**Kick-off: automated insect imaging rig**

Museums and university collections are photographing their pinned insects. One sharp picture takes dozens of frames at stepped focus, mostly turned by hand. We will build a bench rig that does the stepping: a camera with motorised focus, a specimen stage, two lamps and a console. We expect to sell 40 a year to collection labs that have a technician but no workshop.

What it must do:

- Carry the customer's camera by its 1/4-20 tripod socket, 30 mm from the lens axis. The usual outfit weighs 0.7 kg, with a lens and filter 85 mm long and 46 mm across. The heaviest weighs 4 kg.
- Set the usual lens's front anywhere from 80 to 230 mm from the insect. At least 80 mm of travel is driven, at up to 10 mm/s, in commanded steps of 2 µm or finer. It holds its setting without power.
- Show insects up to 30 mm across, on standard 38 mm pins, from any side around the pin.
- Shift the insect at least 20 mm in two directions across the view, readable to 0.02 mm.
- Light it softly and without flicker. Brightness and warmth are set separately for each lamp, and lamps stay where they are aimed.
- Run from an external 12 V, 24 W adapter and take commands over USB.
- Leave 25 mm for fingers (ISO 13854) between the usual lens and whatever it moves toward.

Limits: 700 x 500 mm of bench with the lamps aimed, 600 mm high at full height, 12 kg with the usual outfit. Use is a dry room at 15 to 30 °C, about 30 stacks a day.

Build cost: at most €2,400 without camera and computer.

We have saws, lathes, mills, a small press and an electronics bench. Suppliers offer casting, moulding, sheet work, laser cutting, 3D printing, extrusion, grinding, heat treatment, anodising and board assembly.

The designer's answer:

## What the brief loads and what it doesn't

The hard case is the 4 kg outfit hanging in front of its guide. The usual 0.7 kg outfit matters for smoothness. Thirty short stacks a day is light duty. At 40 a year, no piece can repay a mould.

## Which thing moves

| Question | Chosen | Alternative | Why it loses |
|---|---|---|---|
| Focus | Camera moves | Specimen moves | An 80 mm lift under the table raises the whole rig, and the light changes through the stack |
| View | Straight down | Level | Looking down, the camera's weight keeps the screw's backlash closed; level needs a spring |
| Height range of 150 mm | Driven 100 mm plus hand-set 88 mm | One driven 150 mm axis | Its lower stop couldn't be raised for a longer lens |
| Focus guide | Rods in bronze bushes | Ball guides | Dearer, and this duty doesn't need them |
| Stage drive | Micrometers | Two more motors | More drivers and cost for a shift made once per insect |

A column behind the stage carries the rail. The lens axis is 90 mm in front of the column and about 20 mm from the base plate's middle, so the heavy outfit doesn't tip the rig. The 410 x 410 x 8 mm plate weighs 41 x 41 x 0.8 cm³ x 2.7 g/cm³ = 3.6 kg.

The column is 40 x 25 mm flat bar. With 4 kg it carries 39 N x 102.5 mm = 4.0 N m. Over the 253 mm up to the clamp's middle it leans 4,020 x 253 / (69,000 x 47,000) = 0.3 mrad. The lever stays the same as the camera travels, so this lean doesn't change during a stack.

## Lifting 4 kg, 59.5 mm off the screw

- **Bushes:** four, in two pairs 28 mm apart between centres. Each pair takes 39 N x 59.5 / 28 = 83 N. At a friction of 0.1, two pairs drag 17 N.
- **Lift:** 4.2 kg with the carriage is 41 N; with drag, 58 N. The axis is rated at 85 N.
- **Wear:** 42 N on 8 x 12 mm is 0.44 MPa. At 10 mm/s that is 0.0044 MPa m/s; oil-soaked bronze takes about 1.8.
- **Screw:** Tr8 x 2. At 36% efficiency, 85 N needs 85 x 2 / (2π x 0.36) = 75 N mm. The 42 mm stepper holds 260 N mm.
- **Speed:** 10 mm/s is 5 turns a second.
- **Step:** 2 mm / 200 = 10 µm, too coarse. Sixteenth steps give 0.625 µm.
- **Holding without power:** the screw locks itself while thread friction is above about 0.09, so there is no brake.

A 695 ball bearing at the lower end takes the thrust off the motor. A wave washer over the upper bearing preloads both. Steps are counted from a home switch; an encoder would spend money on a load that needs less than a third of the motor's holding torque.

## A hand clamp that must not drop the camera

The rail's back is a 38 mm, 45° dovetail. A knob draws a loose jaw against it, and a spring in the knob's neck keeps about 120 N on the jaw while the knob is slack. The jaw levers on its heel, and the 45° flank also thrusts it forward on its pins: 120 x 8.5 / (15.2 + 4.2) = 53 N sideways at the flank. Both flanks and the floor then carry about 254 N, which drags 25 N at a friction of 0.1. The rail and usual outfit weigh 1.8 kg, 18 N, and stay put with the knob half a turn back. Each full turn takes 16 N off the spring, so after two turns the drag is only about 18 N and they can slip as well. The pawl described next must catch them too, and may be held open only at half a turn.

With 4 kg the sliding weight is about 50 N, so the user must hold it. Should it slip, camera and rail fall up to 88 mm and nothing catches them: a miss. A sprung pawl on the clamp must catch notches in the rail and free them only while held open; its strength has to be worked out. Held open it catches nothing, so a 4 kg camera must come off before the rail is lowered. Tightened to 0.5 N m, the M6 stud pulls about 417 N and the clamp holds some 88 N.

## Moving the insect, its background and its diffuser together

The pin lies level in a spindle, so a full turn shows every side. An opal tube, 44 mm inside, surrounds the insect and leaves 7 mm each side of a 30 mm specimen. Holder, card and tube all ride on the stage, so shifting the insect doesn't change its surroundings.

The stage hangs under the frame. From the base plate up: 2 mm gap, 5 floor, 8 guide, 6 saddle, 8 guide, 6 table, 1 card. That is 36 mm, level with the frame's top. Tension springs pull each slide against its micrometer with about 9 to 22 N over 25 mm.

The holder's foot stands on an outrigger that slides on the base plate. At the far corner of travel its glide reaches 198 mm from the plate's middle, inside the 205 mm edge.

## Lamps that stay aimed

A gooseneck springs back after aiming. I use two links per arm with a ball at each end and one knob at the elbow. The knob's bolt draws in two wedges, which drive rods against the balls and squeeze a friction ring between the hubs. An arm with lamp weighs about 0.3 kg; even with all of it 0.2 m out, the shoulder sees 0.6 N m. I expect it to hold 1 N m.

Each lamp has a warm and a cool string on steady current, one dial each.

## Pieces, materials and processes

| Family | Material | Process and what it asks |
|---|---|---|
| Base plate, stage frame, outrigger | 6061 | Laser cut flat, then drilled or countersunk |
| Column | 6063 | Flat bar, milled slots: no extrusion die |
| Column brackets | 6061 | Sawn angle |
| Rail base and cover, end blocks, motor plate, slider, carriage, camera plate, rail clamp and jaw, stage plates, micrometer brackets, lamp housings, arm mounts, shoes | 6061 | Milled; pockets have cutter radii in their corners |
| Feet, hangers, rail and camera knobs, arm hubs, tubes, sockets | 6061 | Turned |
| Ball studs, push rods, wedges | Stainless 420, 50 HRC | Turned or milled, hardened; balls ground |
| Ball cups; friction rings | Brass; phenolic laminate | Turned |
| Holder post, arm, spindle | Stainless 303 | Turned or bright bar |
| Holder foot | Free-cutting steel | Turned; its mass steadies the post |
| Cross clamp, holder head | 6061 | Milled |
| Spindle collar; spindle knob | Acetal; brass | Turned |
| Motor cover, console hood, column cap | PA12 | Powder printed: no tool |
| Console tray | 5052 | Laser cut |
| Diffuser; lamp windows | Acrylic | Sawn and milled tube; laser-cut sheet |
| Card; wire covers | Card; PET | Laser cut |
| Jaw and stage springs | Spring steel | Coiled |
| Boards | FR4 | Reflowed; parts with pins soldered afterwards |

The €2,400 aim decides the bronze bushes, hand stage, missing encoder, printed covers and laser-cut plates. Motor, screw, bearings, guides, micrometers, switches and connectors are bought.

## Cables on a moving camera

The rail cable has six cores: four for the motor and two for the limit switches. The switches are normally closed and in series, so a broken wire stops the axis. Their wires lie in covered grooves of the rail. The camera's USB lead makes one turn behind the column as slack. Each lamp has its own plug.

## Building and opening it

1. Screw the feet to the frame, build the stage from its floor up and hang it.
2. Add holder, column and clamp.
3. Build the drive around its screw, set it into the rail base from the front, then fit covers and carriage.
4. Clamp the rail, add the arms, and screw the stand to the plate.
5. Set the diffuser on the card, hang the camera, connect the console and test homing and the stop button.

For service the jaw opens 7 mm, and the rail steps sideways out of the fixed flank and comes off to the front. Screws take hex keys.

## Check against the brief

| Target | Verdict |
|---|---|
| 4 kg outfit | Lift met: 58 N needed, 85 N rated. Clamp grip to be tested. Catching a slipped rail: missed |
| Lens front 80 to 230 mm above insect | Met: 78 to 266 mm |
| 80 mm driven | Met: 100 mm between stops, slightly less between switches |
| 10 mm/s | To be tested: motor torque at 5 turns a second |
| 2 µm steps | Met as commanded, 0.625 µm; true movement to be tested |
| Holds without power | To be tested with a well-oiled screw |
| 30 mm insect, every side | Met: a full turn, with 22 mm from pin to tube where a centred insect needs 15 mm |
| 20 mm shift, read to 0.02 mm | Met: 25 mm, 0.01 mm |
| Soft, steady, separately set light | Steady current and four dials: met. Softness to be tested |
| Lamps stay aimed | To be tested |
| 12 V, 24 W; USB | Lamps take at most 12 x 0.4 = 4.8 W; motor draw to be tested. USB met |
| 25 mm for fingers | Met with the usual lens in the upper camera hole: 41.8 mm, and 41.6 mm with the slider on its end block. In the lower hole: 41.6 - 16 = 25.6 mm, to be measured |
| 700 x 500 mm bench | Met: about 595 x 420 mm, with the USB plug and the stage at its ends |
| 600 mm high | Met: 504 mm |
| 12 kg | Met by estimate: 10 kg with the usual outfit |
| Dry room, 15 to 30 °C | Screw fit met: the rail outgrows the screw by 140 x 0.000006 x 15 = 0.013 mm, which the wave washer takes up. Motor heat in its cover to be tested at 30 °C |
| €2,400 | Not shown: every piece must be priced before release; bronze bushes, hand stage, missing encoder, printed covers and laser-cut plates serve it |

Weak spots, all still open:

- The camera plate's lower hole, for deep bodies, puts the lens 16 mm lower. With the rail's lower stop 12 mm further down and a 70 mm diffuser, that would leave only 25.6 - 12 - 4 = 9.6 mm for fingers; the stop as it stands and a 66 mm diffuser keep 25.6 mm. That gap needs measuring, as the clamp's screws have play in their holes, and the short diffuser's softness needs testing. With a longer lens the user must raise the rail to keep the finger gap, and nothing stops the drive if that is forgotten: a miss. A soft touch ring on the lens front must stop it; its make and wiring have to be worked out, and its overrun has to be tested.
- The diffuser needs about 45 mm of lift to clear a 30 mm insect, so the camera must go up first.
- The camera lead's slack must be tried at full height.
- The power switch is on the console's back, out of quick reach, so a latching stop button on the console's top cuts the motor's supply. Its second contact tells the controller, which keeps the driver off until the user commands a new homing, so releasing the button doesn't start the drive again. The home switch lies at the rail's lower end, so after a stop this homing must run up and count from the top switch instead, away from a hand still under the lens. With 4 kg this stop relies on the screw holding without power, which is still to be tested.
- The arms hold 28 small turned or milled link pieces and are the main cost risk. If the priced rig exceeds €2,400, they must be simplified first.

## Fingers under a descending camera

The rail's pawl and the touch ring are not yet in the model that follows. Like the stop button, the rail's lower stop and the 66 mm diffuser, each keeps a hand from being caught under the lens, so no rig is released before both are drawn and all five are tried.

design.py (build123d, millimetres) builds the pieces and their assembly, and ends with product, the parts list, where each made piece names the folder of its shop programs. Its other words: bodies: what moves as one, the first standing still; joins: how the copies of a body hold; joints: a tree, each at 0 in the pose drawn; stops: copies that meet at the end of a range; couples: gears, screws, belts and cables; followers: pushed along until they touch; springs: their two ends; cables: drawn only; order: each copy with the way it comes from, and how far; show: about six seconds of the product at work; yearly: how many are made in a year; spec: the ratings, loads, sizes and flows of such a product; drives: what moves each axis; tools: tool points with their payload; unit: two parts of one bought reducer or screw. Part 1 of 5:

FILE: design.py
"""Automated insect imaging rig: a camera on a motorised focus rail over an XY stage, with two lamp arms, a specimen holder and a console."""

import math

from build123d import *


# Metric threads
PITCH = {2: 0.4, 3: 0.5, 4: 0.7, 5: 0.8, 6: 1, 8: 1.25}
CLEARANCE = {2: 2.4, 3: 3.4, 4: 4.5, 5: 5.5, 6: 6.6}
BOARD_HOLE = {2: 2.2, 3: 3.2}
COUNTERBORE = {2: 4.2, 3: 6.2, 5: 9.5, 6: 11}
COUNTERSINK = 2.24  # times the thread, ISO 10642
CAP_HEAD, CAP_KEY = {2: 3.8, 3: 5.5, 4: 7, 5: 8.5, 6: 10}, {2: 1.5, 3: 2.5, 4: 3, 5: 4, 6: 5}  # ISO 4762
BUTTON_HEAD, LOW_KEY = {3: 5.7, 4: 7.6, 6: 10.5}, {3: 2, 4: 2.5, 6: 4}  # ISO 7380
WASHER = {5: (5.3, 10, 1), 6: (6.4, 12, 1.6)}  # ISO 7089
TRIPOD_D, TRIPOD_PITCH, TRIPOD_DEPTH = 6.35, 1.27, 5.5  # 1/4-20 UNC, the tripod thread of ISO 1222
FINE_PITCH = 1
DRILL_POINT = 118
LEAD_IN = 0.3
PRESS, JOURNAL_FIT, BEARING_PLAY = 0.02, 0.005, 0.01  # interference of pins and of inner rings (k5), play of outer rings (H7)
EDGE, KNOB_RIM = 0.5, 1.5

# Base plate
PLATE_W, PLATE_T, PLATE_R = 410, 8, 3
PLATE_AT, PLATE_TURN = (20, -4), 18.5
PLATE_PAD_D, PLATE_PAD_T, PLATE_PAD_PITCH = 20, 1, 330
PLATE_TOP = PLATE_PAD_T + PLATE_T

# Stage frame and its feet
FOOT_D, FOOT_H = 36, 28  # screwed to the frame and to the plate
FOOT_SPOTS = [(x, y) for x in (-65, 65) for y in (-106, 106)]
FRAME_W, FRAME_D, FRAME_T, FRAME_R = 168, 250, 8, 4
FRAME_Z = PLATE_TOP + FOOT_H
FRAME_TOP = FRAME_Z + FRAME_T
WINDOW_W, WINDOW_D, WINDOW_R, WINDOW_Y = 114, 130, 6, -27
SIGHT_W, SIGHT_PAST, SIGHT_R = 10, 5, 4  # notches in the window's edge, over the micrometers' scales
ACCESSORY_SPOT = (42, -114)

# Column, from flat bar with rounded edges
COLUMN_W, COLUMN_D, COLUMN_L, COLUMN_R, COLUMN_Y = 40, 25, 425, 1.5, 97.5
COLUMN_GROOVE_W, COLUMN_GROOVE_D = 10, 3
COLUMN_BORE_X, COLUMN_THREAD_L = 8.5, 19
SLOT_OPEN, SLOT_LIP, SLOT_W, SLOT_DEEP = 5.2, 1.8, 9, 6.3  # the groove of 20-series profiles, for slot 5 nuts
SLOT_NUT_L, SLOT_NUT_W, SLOT_NUT_T, SLOT_NUT_BEVEL, SLOT_NUT_NECK, SLOT_NUT_RIB, SLOT_NUT_END = 11.5, 8, 3.7, 1.3, 4.8, 0.8, 4
ROW_PITCH, ROW_TOP, ROW_COUNT = 20, 22, 13
ROW_HEIGHTS = [COLUMN_L - ROW_TOP - k * ROW_PITCH for k in range(ROW_COUNT)]
CAP_T, CAP_SPIGOT, CAP_PLAY = 2, 6, 0.2
BRACKET_LEG, BRACKET_T, BRACKET_W, BRACKET_HOLE = 50, 6, 15, 38
BRACKET_SPOTS = [(s * (COLUMN_W / 2 + BRACKET_HOLE), COLUMN_Y) for s in (1, -1)]
COLUMN_SPOTS = [(s * COLUMN_BORE_X, COLUMN_Y) for s in (1, -1)]
CLIP_Z, CLIP_D, CLIP_T, CLIP_W, CLIP_REACH = 109, 4, 1.2, 10, 10

# The rail's dovetail: Arca-Swiss, 38 mm at 45 degrees. The camera plate is the rig's own, and takes a camera by its tripod socket
DOVETAIL_W, DOVETAIL_LAND = 38, 0.5

# Rail clamp; its origin is the middle of the floor that the rail lies on
CLAMP_L, CLAMP_T, CLAMP_LEFT, CLAMP_RIGHT = 50, 14, 20.5, 26
CLAMP_JAW_H, CLAMP_LIP, CLAMP_TONGUE_W, CLAMP_TONGUE_H = 4.5, 0.6, 9.8, 2.5
CLAMP_Z = FRAME_TOP + ROW_HEIGHTS[7] - ROW_PITCH / 2
CLAMP_Y = COLUMN_Y - COLUMN_D / 2 - CLAMP_T
CLAMP_STUD_Y, CLAMP_STUD_L, CLAMP_STUD_IN = 4.5, 60, 12
CLAMP_PIN_D, CLAMP_PIN_L, CLAMP_PIN_IN, CLAMP_PIN_Y, CLAMP_PIN_Z = 4, 20, 10, 7, 19
JAW_GAP, JAW_T, JAW_HEEL_Y = 1, 9.5, 12.5
JAW_TRAVEL = 7
JAW_SPRING_D, JAW_SPRING_WIRE, JAW_SPRING_FREE, JAW_SPRING_L, JAW_SPRING_COILS = 10, 1.6, 26.5, 19, 7  # 120 N: its drag carries the rail while the knob is slack
JAW_SPRING_SEAT_D = 10.4
BUFFER_D, BUFFER_T, BUFFER_Y = 10, 3, 5.5
RAIL_KNOB_D, RAIL_KNOB_L, RAIL_KNOB_NECK_D, RAIL_KNOB_NECK_L = 20, 20, 13, 25.5

# Focus rail; its sizes across run from the lead screw's axis, -y to the front
RAIL_W, RAIL_L, RAIL_TOP = 46, 229, 414
RAIL_FOOT = RAIL_TOP - RAIL_L
RAIL_BACK, RAIL_STEP, RAIL_WALL_Y, RAIL_CHAMFER = 16.5, 11.5, -5, 2
SCREW_Y = CLAMP_Y - RAIL_BACK
CHANNEL_W, CHANNEL_FLOOR, GROOVE_W, GROOVE_FLOOR, GROOVE_END, GROOVE_R = 42, 8, 17, 12, 6, 4.5
WIRE_X, WIRE_GROOVE_W, WIRE_GROOVE_D = 17, 2, 2
STRIP_W, STRIP_T, STRIP_SEAT_W, STRIP_SEAT_D = 3.6, 0.5, 4, 0.6  # covers bonded over the wires
RAIL_SCREW_X, RAIL_SCREW_END, RAIL_THREAD_L = 11.5, 4.5, 9
COVER_BACK, COVER_T, COVER_FLUTE_W, COVER_FLUTE_D, COVER_CHAMFER = -12.5, 6, 18, 4, 1
OIL_HOLE_D, OIL_HOLE_TOP = 6, 19
FOCUS_TRAVEL, FOCUS_POSE, FOCUS_MARGIN, LEAD = 100, 27, 0.2, 2  # at its lowest the lens stays 25 over the diffuser, in the lower camera hole too (ISO 13854)
RAIL_SIDESTEP = 6
BLOCK_L, BLOCK_PLAY, BLOCK_BORE = 14, 0.1, 10
BEARING_BORE, BEARING_D, BEARING_W, BEARING_INNER = 5, 13, 4, 7.6  # ball bearing 695
BEARING_SEAT = 5
WAVE_D, WAVE_BORE, WAVE_T, WAVE_H = 12.6, 10, 0.2, 0.8  # wave washer for a 13 mm bearing at its working height
ROD_D, ROD_PLAY, ROD_X, ROD_SEAT = 8, 0.03, 13, 6
BUSH_D, BUSH_L, BUSH_OVERSIZE, BUSH_BORE = 12, 12, 0.03, 8.02  # the bore as the fitting mandrel sizes it
SLIDER_W, SLIDER_L, SLIDER_FRONT, SLIDER_BACK = 41, 40, -12, 7.5
WING_SPAN, WING_T, WING_SCREW_Z, WING_THREAD_L, HUMP_W, HUMP_BACK = 49, 6, 7, 6, 11, 11.5
NUT_D, NUT_L, NUT_FLANGE_D, NUT_FLANGE_W, NUT_FLANGE_T, NUT_PITCH = 10.2, 15, 22, 10.5, 3.5, 16  # flanged Tr8 nut
NUT_BORE, NUT_SLOT_W, NUT_SLOT_D, NUT_THREAD_L = 10.3, 11, 7, 8
LEAD_D, LEAD_SHOULDER_D, LEAD_TAIL, LEAD_TAIL_D = 8, 6.5, 49, 4.99
COUPLER_D, COUPLER_L = 19, 25
SWITCH_L, SWITCH_H, SWITCH_T, SWITCH_X = 12.8, 6.5, 5.8, 12
PLUNGER_D, PLUNGER_X, PLUNGER_OUT, PLUNGER_TRAVEL, SWITCH_TAG_PITCH, SWITCH_TAG_L = 1.6, -1.5, 0.9, 0.7, 5.08, 3.5
COM_TAG, NC_TAG = -1, 1  # the common tag lies at the plunger's end, and the normally open one in the middle stays free
SWITCH_SUNK = PLUNGER_OUT - PLUNGER_TRAVEL  # bonded with its plunger pressed flush, so that the end block stops the slider
SWITCH_POCKET_W, SWITCH_POCKET_L, SWITCH_POCKET_D, SWITCH_POCKET_R, WIRE_HOLE_D = 13.2, 12, 6, 2, 2.5
MOTOR_W, MOTOR_L, MOTOR_PITCH, MOTOR_PILOT, MOTOR_PILOT_H, MOTOR_SHAFT, MOTOR_SHAFT_L = 42.3, 34, 31, 22, 2, 5, 24  # NEMA 17
MOTOR_FRONT, MOTOR_REAR, MOTOR_CORNER, MOTOR_THREAD_L, MOTOR_FLAT, MOTOR_FLAT_L = 8, 9, 4.5, 4.5, 0.5, 15
MOTOR_SPOTS = [(x * MOTOR_PITCH / 2, y * MOTOR_PITCH / 2) for x in (-1, 1) for y in (-1, 1)]
FLANGE_W, FLANGE_FRONT, FLANGE_BACK, FLANGE_T, FLANGE_R, FLANGE_SINK = 45.6, -22.5, 27, 6, 1.5, 2
SPIGOT_D, SPIGOT_H, SPIGOT_BORE, PILOT_SEAT_D, PILOT_SEAT_H = 16, 9, 8, 22.1, 2.5
WIRE_SLOT_W, WIRE_SLOT_X, WIRE_SLOT_Y = 3, 15, 9.7
HOUSING_WALL, HOUSING_PLAY, HOUSING_H, HOUSING_VENTS, HOUSING_THREAD_L = 1.5, 0.2, 50, 5, 8
GROMMET_HOLE, GROMMET_D, GROMMET_BORE, GROMMET_LIP, GROMMET_Y = 6, 9, 4, 1.5, 12
INLINE_L, INLINE_W, INLINE_H, INLINE_WALL, INLINE_IN, INLINE_OUT, INLINE_KEY = 16, 18, 7, 1, 8, 6, 2  # six-pole connector under the motor
SWITCH_POLES = (-3.75, -6.25)  # its last two poles, at 2.5 pitch
GROMMET_Z = HOUSING_H - FLANGE_T - MOTOR_L - INLINE_H / 2
SPAN = SLIDER_L + FOCUS_TRAVEL + 2 * FOCUS_MARGIN
TOP_BLOCK_Z = RAIL_TOP - BLOCK_L
LOW_BLOCK_Z = TOP_BLOCK_Z - SPAN
SLIDER_Z = LOW_BLOCK_Z + FOCUS_MARGIN + SLIDER_L / 2 + FOCUS_POSE
MOTOR_Z = RAIL_FOOT - FLANGE_T
COUPLER_Z = RAIL_FOOT + SPIGOT_H + EDGE
BLOCK_SCREW_Z = BLOCK_L - RAIL_SCREW_END
RAIL_SCREW_HEIGHTS = [RAIL_SCREW_END, LOW_BLOCK_Z - BLOCK_SCREW_Z - RAIL_FOOT, RAIL_L - RAIL_SCREW_END]
COARSE_TRAVEL = CLAMP_Z - CLAMP_L / 2 - RAIL_FOOT  # upward: the rail stands on its stop
RAIL_STOP_Z = CLAMP_Z + CLAMP_L / 2 + BUFFER_T + CAP_HEAD[4] / 2 - RAIL_FOOT

# Carriage, camera plate and camera
CARRIAGE_W, CARRIAGE_L, CARRIAGE_FRONT, CARRIAGE_BACK, CARRIAGE_R = 59, 28, -37.5, -4.5, 3
CARRIAGE_PASSAGE_W, CARRIAGE_PASSAGE_Y, CARRIAGE_PLAY, CARRIAGE_LIP_W, CARRIAGE_RISE = 47, -19, 0.1, 31, 10
CAMERA_PLATE_Y, CAMERA_PLATE_T, CAMERA_PLATE_L, CAMERA_PLATE_NECK = -29.5, 10, 74, 30
CAMERA_SCREW_Z, DEEP_CAMERA_SCREW_Z, CAMERA_SCREW_SEAT_D, CAMERA_SCREW_SEAT = 48, 64, 13, 5  # for sockets up to 20 and 36 from the camera's back
CLAMP_SCREW_Y, CLAMP_SCREW_Z, SAFETY_Z, SAFETY_IN = -23, 4, -9, 2
BLUE_KNOB_D, BLUE_KNOB_L, BLUE_KNOB_NECK_D, BLUE_KNOB_NECK_L, BLUE_KNOB_THREAD, BLUE_STUD_L = 20, 14, 10, 3, 9, 25
STOP_KNOB_D, STOP_KNOB_H, STOP_KNOB_THREAD_L, STOP_RELIEF_D, STOP_RELIEF = 15, 12, 9, 3.8, 2
SAFETY_D, SAFETY_H, SAFETY_TIP_D, SAFETY_TIP_L, SAFETY_THREAD, SAFETY_RELIEF_D, SAFETY_RELIEF = 7, 10, 2.8, 7, 4, 3, 1.5
CAMERA_LEFT, CAMERA_RIGHT, CAMERA_TOP, CAMERA_BASE, CAMERA_T, GRIP_W, GRIP_OUT = -79, 45, -33, 30, 35, 34, 26
CAMERA_SOCKET_Z, CAMERA_PORT, CAMERA_REMOTE = 18, (5, 24), (5, 14)
CAMERA_DIALS = [(-38, 14, 19, 8), (-61, 18, 16, 6), (-60, -7, 17, 7), (31, 19, 17, 8)]  # x, z, diameter, height
PRISM_ROWS = [(-25.5, 15, 50, 38), (-35, 15, 46, 38), (-48, 19, 26, 26)]  # y, z, width, depth
LENS_D, LENS_L, LENS_RING_FROM, LENS_RING_TO, LENS_BAND, FILTER_L = 46, 79, 48, 72, 2.5, 6
BAYONET_D, BAYONET_LUG_D, BAYONET_L, FILTER_THREAD, FILTER_THREAD_L = 38, 41, 4, 40.5, 2.5
REMOTE_D, REMOTE_L, PHONE_D, PHONE_L = 2.5, 11, 3.5, 14  # 2.5 and 3.5 mm phone plugs
USB_A, USB_C, USB_MINI = (12, 4.5, 12, 0.5), (8.25, 2.4, 6.65, 1.1), (6.8, 3, 6.5, 0.5)  # the plugs' shells: width, height, length, radius
USB_A_GRIP, USB_C_GRIP, USB_MINI_GRIP, USB_TAIL = (16, 8, 19), (12, 6.5, 16), (11, 8, 16), 8
LENS_Y = SCREW_Y + CAMERA_PLATE_Y - CAMERA_BASE
CAMERA_PLATE_Z = SLIDER_Z + CARRIAGE_RISE + CARRIAGE_L / 2
CAMERA_Z = CAMERA_PLATE_Z - CAMERA_SCREW_Z - CAMERA_SOCKET_Z
RAIL_CABLE_D, WIRE_D, SIGNAL_D, TIE_W, TIE_T = 4, 1.6, 0.9, 1.8, 0.8
LEAD_CABLE_D, FERRITE_D, FERRITE_L, FERRITE_AT, FERRITE_LEAN = 3.5, 14, 30, (122, 7, 256), 25
SLACK_R, SLACK_Y, SLACK_LOW, SLACK_HIGH = 15, 124, 100, 155  # the camera lead's loop behind the column
DESK_FERRITE_AT, DESK_FERRITE_TURN = (-331, 71), 45
COMPUTER_PLUGS = [((-372, 14), 60), ((-392, -24), 280)]  # where the two USB leads end on the desk, and the way of each lead

# XY stage, hung under the frame. Each micrometer rides on the slide that it moves, so its thimble keeps its place outside the frame
STAGE_TRAVEL = 25
TABLE_W, TABLE_D, TABLE_T, TABLE_R, CARD_T, CARD_HOLE_D, CARD_HOLE_Y = 86, 102, 6, 5, 1, 3, -24
GUIDE_L, GUIDE_W, GUIDE_WAIST, GUIDE_RAIL_H, GUIDE_H, GUIDE_PITCH, GUIDE_SINK = 53, 7, 5.8, 4.8, 8, 15, 2.3  # miniature profile rail, size 7
GUIDE_BLOCK_L, GUIDE_STEEL_L, GUIDE_BLOCK_W, GUIDE_GAP, GUIDE_BX, GUIDE_BY, GUIDE_THREAD_L = 22.5, 13.5, 17, 1.5, 8, 12, 2.5
GUIDE_HOLES = [k * GUIDE_PITCH for k in (-1.5, 1.5, -0.5, 0.5)]
Y_GUIDE_X, Y_GUIDE_Y, X_GUIDE_Y, GUIDE_SCREW_SINK = 24, 2, 14, 2
FLOOR_W, FLOOR_FRONT, FLOOR_BACK, FLOOR_T, FLOOR_R, FLOOR_NOSE_X, FLOOR_NOSE_Y = 146, -25, 84, 5, 7, (-15, 5), -40
SADDLE_LEFT, SADDLE_RIGHT, SADDLE_FRONT, SADDLE_BACK, SADDLE_T, SADDLE_ARM_X, SADDLE_LUG_LEFT, SADDLE_LUG_Y = -43, 36, -18, 30, 6, (-25, -10), -5, 46
INSIDE_R = 4.5
TABLE_Z = FRAME_TOP - CARD_T - TABLE_T
SADDLE_Z = TABLE_Z - GUIDE_H - SADDLE_T
FLOOR_Z = SADDLE_Z - GUIDE_H - FLOOR_T
HANGER_D, HANGER_L = 10, FRAME_Z - FLOOR_Z - FLOOR_T
HANGER_SPOTS = [(x, y) for x in (-66, 66) for y in (-17, 77)]  # from the window's middle
STEM_D, STEM_L, SPINDLE_D, SPINDLE_OUT, MICROMETER_PITCH = 10, 15, 6.35, 14.5, 0.5  # micrometer head at mid travel
SLEEVE_D, SLEEVE_L, THIMBLE_D, THIMBLE_FROM, THIMBLE_TO = 13, 36, 16, 18, 68
HOLDFAST_W, HOLDFAST_BELOW, HOLDFAST_ABOVE, HOLDFAST_FLANGE, HOLDFAST_FLANGE_T = 18, 6.5, 10, 21, 6
HOLDFAST_HOLES = [(STEM_L / 2 + x, 15) for x in (-4, 4)]
Y_ANVIL_D, Y_ANVIL_L, Y_ANVIL_Y = 5, 18, -34
X_ANVIL_D, X_ANVIL_L, X_ANVIL_OUT, SADDLE_LUG_RIGHT, X_MICROMETER_Y = 3, 8, 1, 10.5, 41
Y_SHOULDER = Y_ANVIL_Y - Y_ANVIL_D / 2 - SPINDLE_OUT - STEM_L
X_SHOULDER = SADDLE_LUG_RIGHT + X_ANVIL_OUT + SPINDLE_OUT + STEM_L
PEG_D, PEG_L, PEG_IN, PEG_NECK_D, PEG_SPAN, Y_PEG = 3, 10, 4, 1.5, 78, -8
STAGE_SPRING_D, STAGE_SPRING_WIRE, STAGE_SPRING_FREE, STAGE_SPRING_COILS = 6.5, 0.8, 45, 43  # 9 to 22 N over the travel
STAGE_SPRING_L = PEG_SPAN - PEG_D
Y_RAIL_SPOTS = [(s * Y_GUIDE_X, Y_GUIDE_Y + y) for y in GUIDE_HOLES for s in (-1, 1)]
X_RAIL_SPOTS = [(x, s * X_GUIDE_Y) for x in GUIDE_HOLES for s in (-1, 1)]
Y_BLOCK_SPOTS = [(s * Y_GUIDE_X + x * GUIDE_BY / 2, Y_GUIDE_Y + y * GUIDE_BX / 2) for s in (-1, 1) for x in (-1, 1) for y in (-1, 1)]
X_BLOCK_SPOTS = [(x * GUIDE_BX / 2, s * X_GUIDE_Y + y * GUIDE_BY / 2) for s in (-1, 1) for x in (-1, 1) for y in (-1, 1)]
Y_HOLDFAST_SPOTS = [(-y, Y_SHOULDER + x) for x, y in HOLDFAST_HOLES]
X_HOLDFAST_SPOTS = [(X_SHOULDER - x, X_MICROMETER_Y - y) for x, y in HOLDFAST_HOLES]
OUTRIGGER_T, OUTRIGGER_R, OUTRIGGER_SPOTS = 6, 4, [(24, -45), (37, -45)]  # it hangs from the table and carries the specimen holder
OUTRIGGER_INNER = [(42.5, -39.5), (42.5, -48), (33, -57.5), (33, -100), (63, -130)]  # round the frame's foot
OUTRIGGER_OUTER = [(18.5, -39.5), (18.5, -54), (9, -63.5), (9, -110), (72, -158)]  # past the floor's nose
OUTRIGGER_Z = TABLE_Z - HANGER_L - OUTRIGGER_T
GLIDE_D, GLIDE_T, GLIDE_STEM_D, GLIDE_STEM_L, GLIDE_HOLE = 20, OUTRIGGER_Z - PLATE_TOP, 5.1, 5, 5
DIFFUSER_D, DIFFUSER_WALL, DIFFUSER_H, NOTCH_W, NOTCH_H = 48, 2, 66, 16, 39

# Lamp arms; a link runs along z from its hub to its ball, and x is the elbow's axis
MOUNT_T, MOUNT_W, MOUNT_L, MOUNT_R, MOUNT_CHAMFER, MOUNT_PITCH, MOUNT_SINK, MOUNT_Z = 20, 15, 40, 4, 1, 26, 9, 143
LINK_L = 94
HUB_R, HUB_FLAT, HUB_NECK_D, HUB_NECK_L, HUB_BORE, HUB_FLOOR, HUB_THREAD, HUB_THREAD_L = 11.5, 9, 14, 28, 12, 4, 10, 13
TUBE_WAIST, TUBE_LAND, TUBE_STUB, TUBE_BORE, TUBE_RELIEF, TUBE_END = 10.5, 12, 12, 5.2, 2, 10
SOCKET_D, SOCKET_THREAD, SOCKET_THREAD_L, SOCKET_BACK, SOCKET_LIP, SOCKET_MOUTH, SOCKET_SEAT_ANGLE = 15, 12, 13, 22, 3.2, 8.8, 15
BALL_D, BALL_Z, BALL_NECK_D, COLLAR_D, COLLAR_H, COLLAR_FLATS, STUD_L, STUD_RELIEF_D, STUD_RELIEF = 10, 15, 4, 8.5, 5, 7, 9, 4.6, 2
BALL_SWING = 32
BALL_NECK_R, STUD_RELIEF_R = 1, 0.5
ELBOW_RANGES = {"right": [-54, 276], "left": [-34, 279]}
CUP_D, CUP_BACK, CUP_L = 10.8, 9, 6
PUSH_ROD_D, PUSH_ROD_L = 5, 80
WEDGE_D, WEDGE_BORE, WEDGE_ANGLE, WEDGE_TIP, WEDGE_TOP = 11.9, 6.2, 30, -2, 11
PUSH_ROD_Z = LINK_L - CUP_BACK - PUSH_ROD_L  # where the wedge's ramp crosses the rod's axis
LOCK_HRC = 50  # of ball studs, push rods and wedges
FRICTION_D, FRICTION_BORE, FRICTION_T, HUB_GAP = 22, 15, 4.4, 1
HUB_PITCH = 2 * HUB_FLAT + HUB_GAP
STAR_D, STAR_H, STAR_HUB_D, STAR_HUB_H, STAR_THREAD_L = 32, 21, 12, 10, 12  # DIN 6336
SHOE_W, SHOE_SCREW = 12, 17
ARM_POSES = {"right": (1, -19, 6, -3, 68, 7, -74), "left": (-1, 3, 14, -1, -53, -18, 39)}  # side, swing, droop, roll, elbow, wrist turn, aim

# Lamps; the light leaves along z, and y is up
LAMP_W, LAMP_L, LAMP_R, LAMP_SHOE_Z, LAMP_THREAD_L = 34, 28, 3, -15, 9.5
PANE_W, PANE_T, PANE_PLAY, LAMP_POCKET_W, LAMP_POCKET_D, LAMP_POCKET_R = 31.6, 2, 0.4, 29, 9, 3
FIN_SLOT_W, FIN_SLOT_D, FIN_SLOTS = 3, 8, (-12, -6.5, 6.5, 12)
LED_BOARD_W, LED_BOARD_R, BOARD_T, LED_SCREW_X, LED_THREAD_L = 28, 3, 1.6, 10.5, 5.5
LAMP_CABLE_D, LAMP_CABLE_Y, LAMP_CABLE_HOLE, LAMP_WELL_D, LAMP_WELL, BUSH_BARB = 3, -8.5, 5, 11, 4, 0.8

# Specimen holder; the head's sizes run from the lens axis, x out along the spindle
SPINDLE_Z, SPINDLE_TURN = 75, -33
HEAD_FROM, HEAD_TO, HEAD_BACK, HEAD_T, HEAD_R = 36, 48, 7, 12, 3.5
REACH_D, REACH_END, REACH_TURN, REACH_IN, REACH_L, REACH_TO_POST = 6, (41, -18), 144, 10, 150, 135
POST_D, POST_PLAY, POST_L, POST_THREAD_L, POST_RELIEF_D, POST_RELIEF = 10, 0.04, 45, 12, 6.2, 2.5
CROSS_L, CROSS_H, CROSS_FROM, CROSS_TO, CROSS_OFFSET, CROSS_R = 16, 18, -11, 19, 10, 3
WEIGHT_RIM_D, WEIGHT_D, WEIGHT_H, WEIGHT_CHAMFER = 54, 44, 24, 2  # the rim is the outrigger's end
WEIGHT_SCREW_X, WEIGHT_THREAD_L = 15, 8
WEIGHT_Z = OUTRIGGER_Z + OUTRIGGER_T
POST_WASHER_D, POST_WASHER_T = 24, 2
NOSE_D, NOSE_FROM, PLUG_D, PLUG_SEAT_D, PLUG_L, AXLE_D, AXLE_PLAY, DRAG_CORD, DRAG_GAP = 8, 20, 5, 4.7, 8, 5, 0.04, 1.5, 1.25
DISC_D, DISC_T, DISC_SEAT_D, DISC_BORE, GRIP_D, GRIP_L, GRIP_NOSE, GRIP_THREAD_L, AXLE_THREAD_L = 18, 7, 4, 4.1, 13, 20, 7, 9, 8
PIN_D, PIN_L, PIN_IN = 0.5, 38, 6
THUMB_D, THUMB_T, THUMB_L = 16, 3.5, 8

# Console; x runs from its middle, y from its front
CONSOLE_W, CONSOLE_D, CONSOLE_FRONT_H, CONSOLE_SLOPE, CONSOLE_R, CONSOLE_EDGE_R = 160, 95, 32, 12, 4, 2
CONSOLE_AT, CONSOLE_WALL, CONSOLE_FOOT_D, CONSOLE_FOOT_T = (-230.5, -165.5), 2, 10, 3
TRAY_T, TRAY_PLAY, BOSS_D, BOSS_H, INSERT_D, INSERT_L = 1.5, 0.3, 9, 10, 4, 5
BOSS_SPOTS = [(x, y) for x in (-74, 74) for y in (6, 89)]
CONSOLE_FOOT_SPOTS = [(x, y) for x in (-62, 62) for y in (12, 83)]
DIAL_PITCH, DIAL_Y, DIAL_D, DIAL_H, DIAL_LIFT, POT_TURN = 40, 50, 13, 15, 2.5, 300
DIAL_XS = [k * DIAL_PITCH for k in (-1.5, -0.5, 0.5, 1.5)]
PILOT_Y, PILOT_D, PILOT_H, PILOT_FLANGE_D, PILOT_FLANGE_T, PILOT_LEADS, PILOT_HOLE = 76, 5, 8.6, 5.8, 1, 4, 5.2  # a 5 mm LED
POT_W, POT_H, POT_BUSH_D, POT_BUSH_L, POT_HOLE, POT_SHAFT_D, POT_SHAFT_L, POT_FLAT = 9.5, 10, 7, 5, 7.3, 6, 15, 4.5
POT_FLAT_L, POT_PIN_Y, POT_PIN_PITCH, POT_PIN_HOLE, POT_LUG_X, POT_LUG_HOLE = 7, 7.5, 2.5, 1.1, 4.8, 2.2
DIMMER_W, DIMMER_FRONT, DIMMER_BACK = 138, -26, 10  # from the row of dials
CONTROLLER_W, CONTROLLER_D, CONTROLLER_AT, CONTROLLER_INSET, STANDOFF_H, STANDOFF_D = 110, 50, (-22, 57), 4, 8, 4.2  # the modules' pins end 2 over the tray
CONTROLLER_HOLES = [(x * (CONTROLLER_W / 2 - CONTROLLER_INSET), y * (CONTROLLER_D / 2 - CONTROLLER_INSET)) for x in (-1, 1) for y in (-1, 1)]
STANDOFF_SPOTS = [(CONTROLLER_AT[0] + x, CONTROLLER_AT[1] + y) for x, y in CONTROLLER_HOLES]
CONTROLLER_PLUGS = {"shutter": (-40, 19), "supply": (-14, 19), "dimmer": (15.5, 19), "rail": (33, 19), "stop": (-6, -17)}
DIMMER_PLUGS = {"left": (-DIAL_PITCH, 3.5), "supply": (0, 3.5), "pilot": (9, 3.5), "right": (DIAL_PITCH, 3.5)}
USB_W, USB_H, USB_Z, USB_SOCKET_X = 13, 10, 18.5, -77.5  # for a mini-B plug
PORT_Z, LAMP_PORTS, RAIL_PORT, SHUTTER_PORT, SUPPLY_PORT, ROCKER_PORT = 37, (28, 46), 64, 8, -14, -48
GX_THREAD, GX_HOLE, GX_FLANGE, GX_FRONT, GX_BACK, GX_CUP, GX_INSIDE, GX_RING_FROM, GX_PLUG_L = 12, 12.2, 15, 9.5, 6.5, 3.5, 9.6, 4.5, 34  # GX12 round connector
JACK_THREAD, JACK_HOLE, JACK_NECK, JACK_DEPTH, SUPPLY_THREAD, SUPPLY_HOLE, SUPPLY_DEPTH = 6, 6.2, 4.5, 10, 8, 8.2, 13
ROCKER_W, ROCKER_H, ROCKER_DEPTH = 19.2, 13, 11
HALT_AT, HALT_THREAD, HALT_HOLE, HALT_DEPTH, HALT_TAGS, HALT_COLLAR_D, HALT_D, HALT_H = (0, 14), 16, 16.2, 18, 4, 20, 28, 18  # stop button, in front of the dials

STAND = (Align.CENTER, Align.CENTER, Align.MIN)
HANG = (Align.CENTER, Align.CENTER, Align.MAX)
UP, DOWN, RIGHT, LEFT, BACK, FRONT = (0, 0, 1), (0, 0, -1), (1, 0, 0), (-1, 0, 0), (0, 1, 0), (0, -1, 0)


def tan(degrees):
    return math.tan(math.radians(degrees))


def facing(at, out, across=None):
    """The place on a face at `at` whose z points out of it."""
    return Location(Plane(at, z_dir=out, x_dir=across or (RIGHT if out[0] == 0 else BACK)))


def block(x0, x1, y0, y1, z0, z1, mode=Mode.ADD):
    with Locations(((x0 + x1) / 2, (y0 + y1) / 2, (z0 + z1) / 2)):
        Box(abs(x1 - x0), abs(y1 - y0), abs(z1 - z0), mode=mode)


def cut_out(x0, x1, y0, y1, r):
    """Takes a rectangle with round corners out of a sketch."""
    with Locations(((x0 + x1) / 2, (y0 + y1) / 2)):
        RectangleRounded(abs(x1 - x0), abs(y1 - y0), r, mode=Mode.SUBTRACT)


def half_section(*corners):
    """The half section of a turned piece, from its corners as (radius, z)."""
    with BuildSketch(Plane.XZ, mode=Mode.PRIVATE) as section:
        with BuildLine():
            Polyline(*corners, close=True)
        make_face()
    return section.sketch


def bored(d, depth, lead_in=0):
    """A flat-bottomed hole, with a chamfer at its mouth."""
    Cylinder(d / 2, depth, align=HANG, mode=Mode.SUBTRACT)
    if lead_in:
        Cone(d / 2, d / 2 + lead_in, lead_in, align=HANG, mode=Mode.SUBTRACT)


def drilled(d, depth):
    """A blind hole that ends in the drill's point."""
    bored(d, depth)
    with Locations((0, 0, -depth)):
        Cone(0, d / 2, d / 2 / tan(DRILL_POINT / 2), align=HANG, mode=Mode.SUBTRACT)


def tap_drill(d, pitch=None):
    return round(round((d - (pitch or PITCH[d])) / 0.05) * 0.05, 2)


def tapped(d, depth, pitch=None):
    """A blind thread, drilled two pitches deeper."""
    drilled(tap_drill(d, pitch), depth + 2 * (pitch or PITCH[d]))
    bored(d, depth)


def countersunk(d, depth):
    CounterSinkHole(CLEARANCE[d] / 2, COUNTERSINK * d / 2, depth, 90)


def counterbored(d, sink, depth):
    CounterBoreHole(CLEARANCE[d] / 2, COUNTERBORE[d] / 2, sink, depth)


def at_height(spots, z, out=UP):
    return [facing((x, y, z), out) for x, y in spots]


# Stand

PLATE = Pos(*PLATE_AT) * Rot(0, 0, PLATE_TURN)
PLATE_SCREW_SPOTS = [tuple((PLATE.inverse() * Pos(x, y)).position)[:2] for x, y in FOOT_SPOTS]


def make_base_plate():
    with BuildPart() as plate:
        with BuildSketch():
            RectangleRounded(PLATE_W, PLATE_W, PLATE_R)
        extrude(amount=PLATE_T)
        with Locations(*at_height(PLATE_SCREW_SPOTS, 0, DOWN)):
            countersunk(6, PLATE_T)
    return plate.part


def make_stage_frame():
    side_from = X_MICROMETER_Y - (STAGE_TRAVEL + SIGHT_W) / 2
    with BuildPart() as frame:
        with BuildSketch():
            RectangleRounded(FRAME_W, FRAME_D, FRAME_R)
            with Locations((0, WINDOW_Y)):
                RectangleRounded(WINDOW_W, WINDOW_D, WINDOW_R, mode=Mode.SUBTRACT)
                cut_out(-SIGHT_W / 2, SIGHT_W / 2, Y_SHOULDER - THIMBLE_FROM - SIGHT_PAST, 0, SIGHT_R)
                cut_out(0, X_SHOULDER + THIMBLE_FROM + SIGHT_PAST, side_from, WINDOW_D / 2, SIGHT_R)
        extrude(amount=FRAME_T)
        with Locations(*at_height([*BRACKET_SPOTS, ACCESSORY_SPOT], FRAME_T)):
            bored(6, FRAME_T)
        with Locations(*at_height(FOOT_SPOTS, FRAME_T)):
            countersunk(6, FRAME_T)
        with Locations(*at_height([(x, y + WINDOW_Y) for x, y in HANGER_SPOTS], FRAME_T)):
            countersunk(4, FRAME_T)
        with Locations(*at_height(COLUMN_SPOTS, 0, DOWN)):
            countersunk(6, FRAME_T)
    return frame.part


def make_frame_foot():
    with BuildPart() as foot:
        Cylinder(FOOT_D / 2, FOOT_H, align=STAND)
        chamfer(foot.edges().filter_by(GeomType.CIRCLE), 2)
        Hole(3)
    return foot.part


def make_column():
    with BuildPart() as column:
        with BuildSketch():
            RectangleRounded(COLUMN_W, COLUMN_D, COLUMN_R)
            with Locations((0, -COLUMN_D / 2)):
                Rectangle(COLUMN_GROOVE_W, 2 * COLUMN_GROOVE_D, mode=Mode.SUBTRACT)
            with PolarLocations(COLUMN_W / 2, 2):
                Rectangle(2 * SLOT_DEEP, SLOT_OPEN, mode=Mode.SUBTRACT)
            with PolarLocations(COLUMN_W / 2 - (SLOT_LIP + SLOT_DEEP) / 2, 2):
                Rectangle(SLOT_DEEP - SLOT_LIP, SLOT_W, mode=Mode.SUBTRACT)
        extrude(amount=COLUMN_L)
        with Locations(*[facing((0, COLUMN_D / 2, z), BACK) for z in ROW_HEIGHTS]):
            bored(CLEARANCE[6], COLUMN_D)
        with Locations(*at_height([(x, 0) for x, _ in COLUMN_SPOTS], 0, DOWN)):
            tapped(6, COLUMN_THREAD_L)
    return column.part


def make_column_cap():
    with BuildPart() as cap:
        with BuildSketch():
            RectangleRounded(COLUMN_W, COLUMN_D, COLUMN_R)
        extrude(amount=CAP_T)
        chamfer(cap.edges().group_by(Axis.Z)[-1], EDGE)
        with BuildSketch():
            with PolarLocations(COLUMN_W / 2 - (SLOT_LIP + SLOT_DEEP) / 2, 2):
                RectangleRounded(SLOT_DEEP - SLOT_LIP - CAP_PLAY, SLOT_W - CAP_PLAY, 1)
        extrude(amount=-CAP_SPIGOT)
        chamfer(cap.edges().group_by(Axis.Z)[0], EDGE)
    return cap.part


def make_column_bracket():
    with BuildPart() as bracket:
        block(0, BRACKET_LEG, -BRACKET_W / 2, BRACKET_W / 2, 0, BRACKET_T)
        block(0, BRACKET_T, -BRACKET_W / 2, BRACKET_W / 2, 0, BRACKET_LEG)
        with Locations(facing((BRACKET_HOLE, 0, BRACKET_T), UP), facing((BRACKET_T, 0, BRACKET_HOLE), RIGHT)):
            bored(CLEARANCE[6], BRACKET_T)
    return bracket.part


# Rail clamp

FLANK_ROOT = DOVETAIL_W / 2 + DOVETAIL_LAND  # where a jaw's flank meets its floor
FLANK_LIP = FLANK_ROOT - CLAMP_JAW_H + CLAMP_LIP
JAW_FACE = -CLAMP_LEFT - JAW_GAP
JAW_BACK = JAW_FACE - JAW_T
STUD_HEAD_X = CLAMP_STUD_IN - CLAMP_STUD_L - CLAMP_LEFT
RAIL_KNOB_FLOOR = JAW_BACK - WASHER[6][2] - STUD_HEAD_X - JAW_TRAVEL  # it meets the stud's head when the jaw is wide open


def make_rail_clamp():
    with BuildPart() as clamp:
        with BuildSketch():
            with BuildLine():
                Polyline((-CLAMP_LEFT, 0), (FLANK_ROOT, 0), (FLANK_LIP, CLAMP_LIP - CLAMP_JAW_H), (FLANK_LIP, -CLAMP_JAW_H), (CLAMP_RIGHT, -CLAMP_JAW_H), (CLAMP_RIGHT, CLAMP_T), (-CLAMP_LEFT, CLAMP_T), close=True)
            make_face()
            with Locations((0, CLAMP_T)):
                Rectangle(CLAMP_TONGUE_W, 2 * CLAMP_TONGUE_H)
        extrude(amount=CLAMP_L / 2, both=True)
        with Locations(*[facing((0, 0, s * ROW_PITCH / 2), FRONT) for s in (-1, 1)]):
            bored(6, CLAMP_T + CLAMP_TONGUE_H)
        with Locations(facing((-CLAMP_LEFT, CLAMP_STUD_Y, 0), LEFT)):
            tapped(6, CLAMP_STUD_IN + 2)
        with Locations(*[facing((-CLAMP_LEFT, CLAMP_PIN_Y, s * CLAMP_PIN_Z), LEFT) for s in (-1, 1)]):
            drilled(CLAMP_PIN_D - 0.2, CLAMP_PIN_IN + 1)
            bored(CLAMP_PIN_D - PRESS, CLAMP_PIN_IN, LEAD_IN)
    return clamp.part


def make_rail_clamp_jaw():
    """A lever: its heel stands on the clamp, and the knob draws its lip against the rail."""
    with BuildPart() as jaw:
        with BuildSketch():
            with BuildLine():
                Polyline((JAW_BACK, -CLAMP_JAW_H), (-FLANK_LIP, -CLAMP_JAW_H), (-FLANK_LIP, CLAMP_LIP - CLAMP_JAW_H), (-DOVETAIL_W / 2, -DOVETAIL_LAND), (JAW_FACE, -DOVETAIL_LAND), (JAW_FACE, JAW_HEEL_Y),
                         (-CLAMP_LEFT, JAW_HEEL_Y), (-CLAMP_LEFT, CLAMP_T - EDGE), (JAW_BACK, CLAMP_T - EDGE), close=True)
            make_face()
        extrude(amount=CLAMP_L / 2, both=True)
        with Locations(facing((JAW_FACE, CLAMP_STUD_Y, 0), RIGHT)):
            bored(CLEARANCE[6], JAW_T)
        with Locations(*[facing((JAW_FACE, CLAMP_PIN_Y, s * CLAMP_PIN_Z), RIGHT) for s in (-1, 1)]):
            bored(CLAMP_PIN_D + 0.2, JAW_T, LEAD_IN)
    return jaw.part


def knob_section(neck_d, neck_l, d, length, rim=KNOB_RIM):
    """A knurled knob on a neck, standing on the neck's face."""
    top = neck_l + length
    return [(0, 0), (neck_d / 2 - EDGE, 0), (neck_d / 2, EDGE), (neck_d / 2, neck_l), (d / 2 - rim, neck_l), (d / 2, neck_l + rim), (d / 2, top - rim), (d / 2 - rim, top), (0, top)]


def make_rail_clamp_knob():
    """Captive on its stud. Its neck holds the jaw's spring, and bears on the jaw itself once it is tight."""
    length = RAIL_KNOB_NECK_L + RAIL_KNOB_L
    with BuildPart() as knob:
        revolve(half_section(*knob_section(RAIL_KNOB_NECK_D, RAIL_KNOB_NECK_L, RAIL_KNOB_D, RAIL_KNOB_L)), Axis.Z)
        with Locations(facing((0, 0, 0), DOWN)):
            bored(6, length)
            bored(JAW_SPRING_SEAT_D, JAW_SPRING_L)
        with Locations((0, 0, length)):
            bored(COUNTERBORE[6], length - RAIL_KNOB_FLOOR)
    return knob.part


def coil(d, wire, length):
    with BuildPart() as spring:
        Cylinder(d / 2, length, align=STAND)
        Cylinder(d / 2 - wire, length, align=STAND, mode=Mode.SUBTRACT)
    return spring.part


def make_jaw_spring():
    return coil(JAW_SPRING_D, JAW_SPRING_WIRE, JAW_SPRING_L)


# Focus rail

RAIL_NECK = FLANK_ROOT - (RAIL_BACK - RAIL_STEP)
WIRE_GROOVES = [(WIRE_X, RAIL_SCREW_HEIGHTS[1]), (-WIRE_X, RAIL_SCREW_HEIGHTS[2])]  # to the home switch and to the top switch


def make_rail_base():
    with BuildPart() as base:
        with BuildSketch():
            with BuildLine():
                Polyline((0, CHANNEL_FLOOR), (CHANNEL_W / 2, CHANNEL_FLOOR), (CHANNEL_W / 2, RAIL_WALL_Y), (RAIL_W / 2, RAIL_WALL_Y), (RAIL_W / 2, RAIL_STEP - RAIL_CHAMFER), (RAIL_W / 2 - RAIL_CHAMFER, RAIL_STEP),
                         (RAIL_NECK, RAIL_STEP), (DOVETAIL_W / 2, RAIL_BACK - DOVETAIL_LAND), (DOVETAIL_W / 2, RAIL_BACK), (0, RAIL_BACK), close=True)
            make_face()
            mirror(about=Plane.YZ)
        extrude(amount=RAIL_L, dir=UP)
        with BuildSketch(Plane.XZ.offset(-GROOVE_FLOOR)):  # room for the nut and the coupler
            with Locations((0, 0)):
                RectangleRounded(GROOVE_W, 2 * (RAIL_L - GROOVE_END), GROOVE_R)
        extrude(amount=GROOVE_FLOOR - CHANNEL_FLOOR, mode=Mode.SUBTRACT)
        for width, depth in ((STRIP_SEAT_W, STRIP_SEAT_D), (WIRE_GROOVE_W, WIRE_GROOVE_D)):
            with BuildSketch(Plane.XZ.offset(-CHANNEL_FLOOR)):
                for x, end in WIRE_GROOVES:
                    with Locations((x, 0)):
                        SlotCenterToCenter(2 * end, width, rotation=90)
            extrude(amount=-depth, mode=Mode.SUBTRACT)
        with Locations(*[facing((s * RAIL_SCREW_X, RAIL_BACK, z), BACK) for z in RAIL_SCREW_HEIGHTS for s in (-1, 1)]):
            countersunk(3, RAIL_BACK - CHANNEL_FLOOR)
        with Locations(*[facing((s * RAIL_SCREW_X, RAIL_BACK, RAIL_STOP_Z), BACK) for s in (-1, 1)]):
            bored(4, RAIL_BACK - CHANNEL_FLOOR)
    return base.part


def wire_cover(end):
    """Runs along x, from the motor plate's spigot to an end block."""
    with BuildPart() as strip:
        block(SPIGOT_H, end - RAIL_FOOT, -STRIP_W / 2, STRIP_W / 2, 0, STRIP_T)
    return strip.part


def make_short_wire_cover():
    return wire_cover(LOW_BLOCK_Z - BLOCK_L)


def make_long_wire_cover():
    return wire_cover(TOP_BLOCK_Z)


def make_rail_cover():
    front = COVER_BACK - COVER_T
    with BuildPart() as cover:
        block(-RAIL_W / 2, RAIL_W / 2, front, COVER_BACK, 0, RAIL_L)
        chamfer(cover.edges().filter_by(Axis.Z).group_by(Axis.Y)[0], COVER_CHAMFER)
        block(-COVER_FLUTE_W / 2, COVER_FLUTE_W / 2, front, front + COVER_FLUTE_D, 0, RAIL_L, Mode.SUBTRACT)
        with Locations(*[facing((0, front, z), FRONT) for z in RAIL_SCREW_HEIGHTS[1:]]):
            bored(CLEARANCE[3], COVER_T)
        with Locations(facing((0, front, RAIL_L - OIL_HOLE_TOP), FRONT)):
            bored(OIL_HOLE_D, COVER_T)
    return cover.part


BLOCK_W = CHANNEL_W - BLOCK_PLAY


def make_end_block():
    """Carries a bearing, both rods and a limit switch. The one at the top is the same, upside down."""
    with BuildPart() as end:
        block(-BLOCK_W / 2, BLOCK_W / 2, COVER_BACK, CHANNEL_FLOOR, -BLOCK_L, 0)
        chamfer(end.edges().filter_by(Axis.Z).group_by(Axis.Y)[-1], EDGE)
        bored(BLOCK_BORE, BLOCK_L)
        bored(BEARING_D + BEARING_PLAY, BEARING_SEAT, LEAD_IN)
        with GridLocations(2 * ROD_X, 1, 2, 1):
            bored(ROD_D, ROD_SEAT, LEAD_IN)
        with Locations(*[facing((s * ROD_X, CHANNEL_FLOOR, -ROD_SEAT / 2), BACK) for s in (-1, 1)]):  # both rods are pushed the same way, and keep their pitch
            bored(3, CHANNEL_FLOOR)
        with Locations(*[facing((s * RAIL_SCREW_X, CHANNEL_FLOOR, -BLOCK_SCREW_Z), BACK) for s in (-1, 1)]):
            tapped(3, RAIL_THREAD_L)
        with Locations(facing((0, COVER_BACK, -BLOCK_SCREW_Z), FRONT)):
            bored(3, -COVER_BACK)
        with BuildSketch(Plane.XZ.offset(-COVER_BACK)):
            with Locations((SWITCH_X, 0)):
                RectangleRounded(SWITCH_POCKET_W, 2 * SWITCH_POCKET_L, SWITCH_POCKET_R)
        extrude(amount=-SWITCH_POCKET_D, mode=Mode.SUBTRACT)
        with Locations(facing((WIRE_X, CHANNEL_FLOOR, -BLOCK_SCREW_Z), BACK)):
            bored(WIRE_HOLE_D, CHANNEL_FLOOR - COVER_BACK - SWITCH_POCKET_D)
    return end.part


def make_motor_plate():
    with BuildPart() as plate:
        with BuildSketch():
            with Locations((0, (FLANGE_FRONT + FLANGE_BACK) / 2)):
                RectangleRounded(FLANGE_W, FLANGE_BACK - FLANGE_FRONT, FLANGE_R)
        extrude(amount=FLANGE_T)
        with BuildSketch(Plane.XY.offset(FLANGE_T)):
            RectangleRounded(BLOCK_W, SPIGOT_D, 1)
        extrude(amount=SPIGOT_H)
        chamfer(plate.edges().group_by(Axis.Z)[-1], EDGE)
        with Locations(facing((0, 0, 0), DOWN)):
            bored(SPIGOT_BORE, FLANGE_T + SPIGOT_H)
            bored(PILOT_SEAT_D, PILOT_SEAT_H, LEAD_IN)
        with Locations(*at_height(MOTOR_SPOTS, FLANGE_T)):
            counterbored(3, FLANGE_SINK, FLANGE_T)
        with BuildSketch():  # the switches' wires pass down beside the motor
            with Locations(*[(s * FLANGE_W / 2, WIRE_SLOT_Y) for s in (-1, 1)]):
                SlotOverall(FLANGE_W - 2 * WIRE_SLOT_X, WIRE_SLOT_W)
        extrude(amount=FLANGE_T, mode=Mode.SUBTRACT)
        with Locations(*[facing((s * RAIL_SCREW_X, CHANNEL_FLOOR, FLANGE_T + RAIL_SCREW_END), BACK) for s in (-1, 1)]):
            tapped(3, RAIL_THREAD_L)
        with Locations(*[facing((s * FLANGE_W / 2, 0, FLANGE_T / 2), (s, 0, 0)) for s in (-1, 1)]):
            tapped(3, HOUSING_THREAD_L)
    return plate.part


HOUSING_X = FLANGE_W / 2 + HOUSING_PLAY + HOUSING_WALL


def make_motor_cover():
    inner_w, inner_d, middle = FLANGE_W + 2 * HOUSING_PLAY, FLANGE_BACK - FLANGE_FRONT + 2 * HOUSING_PLAY, (FLANGE_FRONT + FLANGE_BACK) / 2
    with BuildPart() as cover:
        with BuildSketch():
            with Locations((0, middle)):
                RectangleRounded(inner_w + 2 * HOUSING_WALL, inner_d + 2 * HOUSING_WALL, FLANGE_R + HOUSING_WALL)
        extrude(amount=HOUSING_H)
        fillet(cover.edges().group_by(Axis.Z)[0], HOUSING_WALL)
        with BuildSketch(Plane.XY.offset(HOUSING_WALL)):
            with Locations((0, middle)):
                RectangleRounded(inner_w, inner_d, FLANGE_R)
        extrude(amount=HOUSING_H, mode=Mode.SUBTRACT)
        with BuildSketch():
            with GridLocations(6, 1, HOUSING_VENTS, 1):
                SlotOverall(28, 2.5, rotation=90)
        extrude(amount=HOUSING_WALL, mode=Mode.SUBTRACT)
        with Locations(*[facing((s * HOUSING_X, 0, HOUSING_H - FLANGE_T / 2), (s, 0, 0)) for s in (-1, 1)]):
            bored(CLEARANCE[3], HOUSING_WALL)
        with Locations(facing((-HOUSING_X, GROMMET_Y, GROMMET_Z), LEFT)):
            bored(GROMMET_HOLE, HOUSING_WALL)
    return cover.part


WING_Y = SLIDER_FRONT + WING_T / 2

def make_slider():
    with BuildPart() as slider:
        block(-SLIDER_W / 2, SLIDER_W / 2, SLIDER_FRONT, SLIDER_BACK, -SLIDER_L / 2, SLIDER_L / 2)
        block(-HUMP_W / 2, HUMP_W / 2, SLIDER_BACK, HUMP_BACK, NUT_SLOT_D - SLIDER_L / 2, SLIDER_L / 2)
        block(-WING_SPAN / 2, WING_SPAN / 2, SLIDER_FRONT, SLIDER_FRONT + WING_T, -SLIDER_L / 2, SLIDER_L / 2)
        block(-NUT_SLOT_W / 2, NUT_SLOT_W / 2, SLIDER_FRONT, HUMP_BACK, -SLIDER_L / 2, NUT_SLOT_D - SLIDER_L / 2, Mode.SUBTRACT)
        for s in (-1, 1):
            with Locations(*at_height([(-ROD_X, 0), (ROD_X, 0)], s * SLIDER_L / 2, (0, 0, s))):
                bored(BUSH_D, SLIDER_L, LEAD_IN)
        with Locations(facing((0, 0, NUT_SLOT_D - SLIDER_L / 2), DOWN)):
            bored(NUT_BORE, SLIDER_L)
            with GridLocations(1, NUT_PITCH, 1, 2):
                tapped(3, NUT_THREAD_L)
        with Locations(*[facing((s * WING_SPAN / 2, WING_Y, CARRIAGE_RISE + k * WING_SCREW_Z), (s, 0, 0)) for s in (-1, 1) for k in (-1, 1)]):
            tapped(3, WING_THREAD_L)
    return slider.part


SAFETY_Y = CLAMP_SCREW_Y


def make_carriage():
    lip = CAMERA_PLATE_Y + FLANK_ROOT - CARRIAGE_LIP_W / 2
    with BuildPart() as carriage:
        block(-CARRIAGE_W / 2, CARRIAGE_W / 2, CARRIAGE_FRONT, CARRIAGE_BACK, -CARRIAGE_L / 2, CARRIAGE_L / 2)
        chamfer(carriage.edges().filter_by(Axis.Z).group_by(Axis.Y)[0], CARRIAGE_R)
        with BuildSketch():
            with BuildLine():
                Polyline((0, CAMERA_PLATE_Y), (FLANK_ROOT, CAMERA_PLATE_Y), (CARRIAGE_LIP_W / 2, lip), (CARRIAGE_LIP_W / 2, CARRIAGE_PASSAGE_Y), (CARRIAGE_PASSAGE_W / 2, CARRIAGE_PASSAGE_Y), (CARRIAGE_PASSAGE_W / 2, SLIDER_FRONT),
                         ((WING_SPAN + CARRIAGE_PLAY) / 2, SLIDER_FRONT), ((WING_SPAN + CARRIAGE_PLAY) / 2, CARRIAGE_BACK), (0, CARRIAGE_BACK), close=True)
            make_face()
            mirror(about=Plane.YZ)
        extrude(amount=CARRIAGE_L, both=True, mode=Mode.SUBTRACT)
        with Locations(*[facing((s * CARRIAGE_W / 2, WING_Y, k * WING_SCREW_Z), (s, 0, 0)) for s in (-1, 1) for k in (-1, 1)]):
            countersunk(3, 6)
        with Locations(facing((CARRIAGE_W / 2, CLAMP_SCREW_Y, CLAMP_SCREW_Z), RIGHT)):
            bored(5, CARRIAGE_W / 2)
        with Locations(facing((-CARRIAGE_W / 2, SAFETY_Y, SAFETY_Z), LEFT)):
            bored(SAFETY_THREAD, CARRIAGE_W / 2)
    return carriage.part


PLATE_FLANK_W = DOVETAIL_W - CARRIAGE_PLAY


def make_camera_plate():
    """Hangs from z = 0; the camera lies against y = 0."""
    with BuildPart() as plate:
        with BuildSketch():
            with BuildLine():
                Polyline((0, 0), (PLATE_FLANK_W / 2, 0), (PLATE_FLANK_W / 2, DOVETAIL_LAND), (CAMERA_PLATE_NECK / 2, DOVETAIL_LAND + (PLATE_FLANK_W - CAMERA_PLATE_NECK) / 2), (CAMERA_PLATE_NECK / 2, CAMERA_PLATE_T), (0, CAMERA_PLATE_T), close=True)
            make_face()
            mirror(about=Plane.YZ)
        extrude(amount=CAMERA_PLATE_L, dir=DOWN)
        with Locations(*[facing((0, CAMERA_PLATE_T, -z), BACK) for z in (CAMERA_SCREW_Z, DEEP_CAMERA_SCREW_Z)]):
            CounterBoreHole(CLEARANCE[6] / 2, CAMERA_SCREW_SEAT_D / 2, CAMERA_SCREW_SEAT)
        with Locations((0, CAMERA_PLATE_T / 2, 0)):
            tapped(5, STOP_KNOB_THREAD_L + 1.5)
        with Locations(facing((-CAMERA_PLATE_NECK / 2, SAFETY_Y - CAMERA_PLATE_Y, SAFETY_Z - CARRIAGE_L / 2), LEFT)):
            drilled(CLEARANCE[3], SAFETY_IN + 1)
    return plate.part


def make_camera_clamp_knob():
    with BuildPart() as knob:
        revolve(half_section(*knob_section(BLUE_KNOB_NECK_D, BLUE_KNOB_NECK_L, BLUE_KNOB_D, BLUE_KNOB_L)), Axis.Z)
        with Locations(facing((0, 0, 0), DOWN)):
            tapped(5, BLUE_KNOB_THREAD)
    return knob.part


def make_plate_stop_knob():
    """Its head overhangs the carriage, so that the camera can't drop when the clamp is opened."""
    with BuildPart() as knob:
        revolve(half_section((0, -STOP_KNOB_THREAD_L), (2, -STOP_KNOB_THREAD_L), (2.5, EDGE - STOP_KNOB_THREAD_L), (2.5, -STOP_RELIEF), (STOP_RELIEF_D / 2, -STOP_RELIEF), (STOP_RELIEF_D / 2, 0), (STOP_KNOB_D / 2 - EDGE, 0), (STOP_KNOB_D / 2, EDGE),
                             (STOP_KNOB_D / 2, STOP_KNOB_H - KNOB_RIM), (STOP_KNOB_D / 2 - KNOB_RIM, STOP_KNOB_H), (0, STOP_KNOB_H)), Axis.Z)
    return knob.part


SAFETY_L = (CARRIAGE_W - CAMERA_PLATE_NECK) / 2 + SAFETY_IN


def make_plate_safety_screw():
    """Its tip enters a hole in the camera plate's edge."""
    with BuildPart() as screw:
        revolve(half_section((0, -SAFETY_L), (SAFETY_TIP_D / 2 - LEAD_IN, -SAFETY_L), (SAFETY_TIP_D / 2, LEAD_IN - SAFETY_L), (SAFETY_TIP_D / 2, SAFETY_TIP_L - SAFETY_L), (2, SAFETY_TIP_L + 0.6 - SAFETY_L), (2, -SAFETY_RELIEF), (SAFETY_RELIEF_D / 2, -SAFETY_RELIEF), (SAFETY_RELIEF_D / 2, 0),
                             (SAFETY_D / 2 - EDGE, 0), (SAFETY_D / 2, EDGE), (SAFETY_D / 2, SAFETY_H - 1), (SAFETY_D / 2 - 1, SAFETY_H), (0, SAFETY_H)), Axis.Z)
    return screw.part
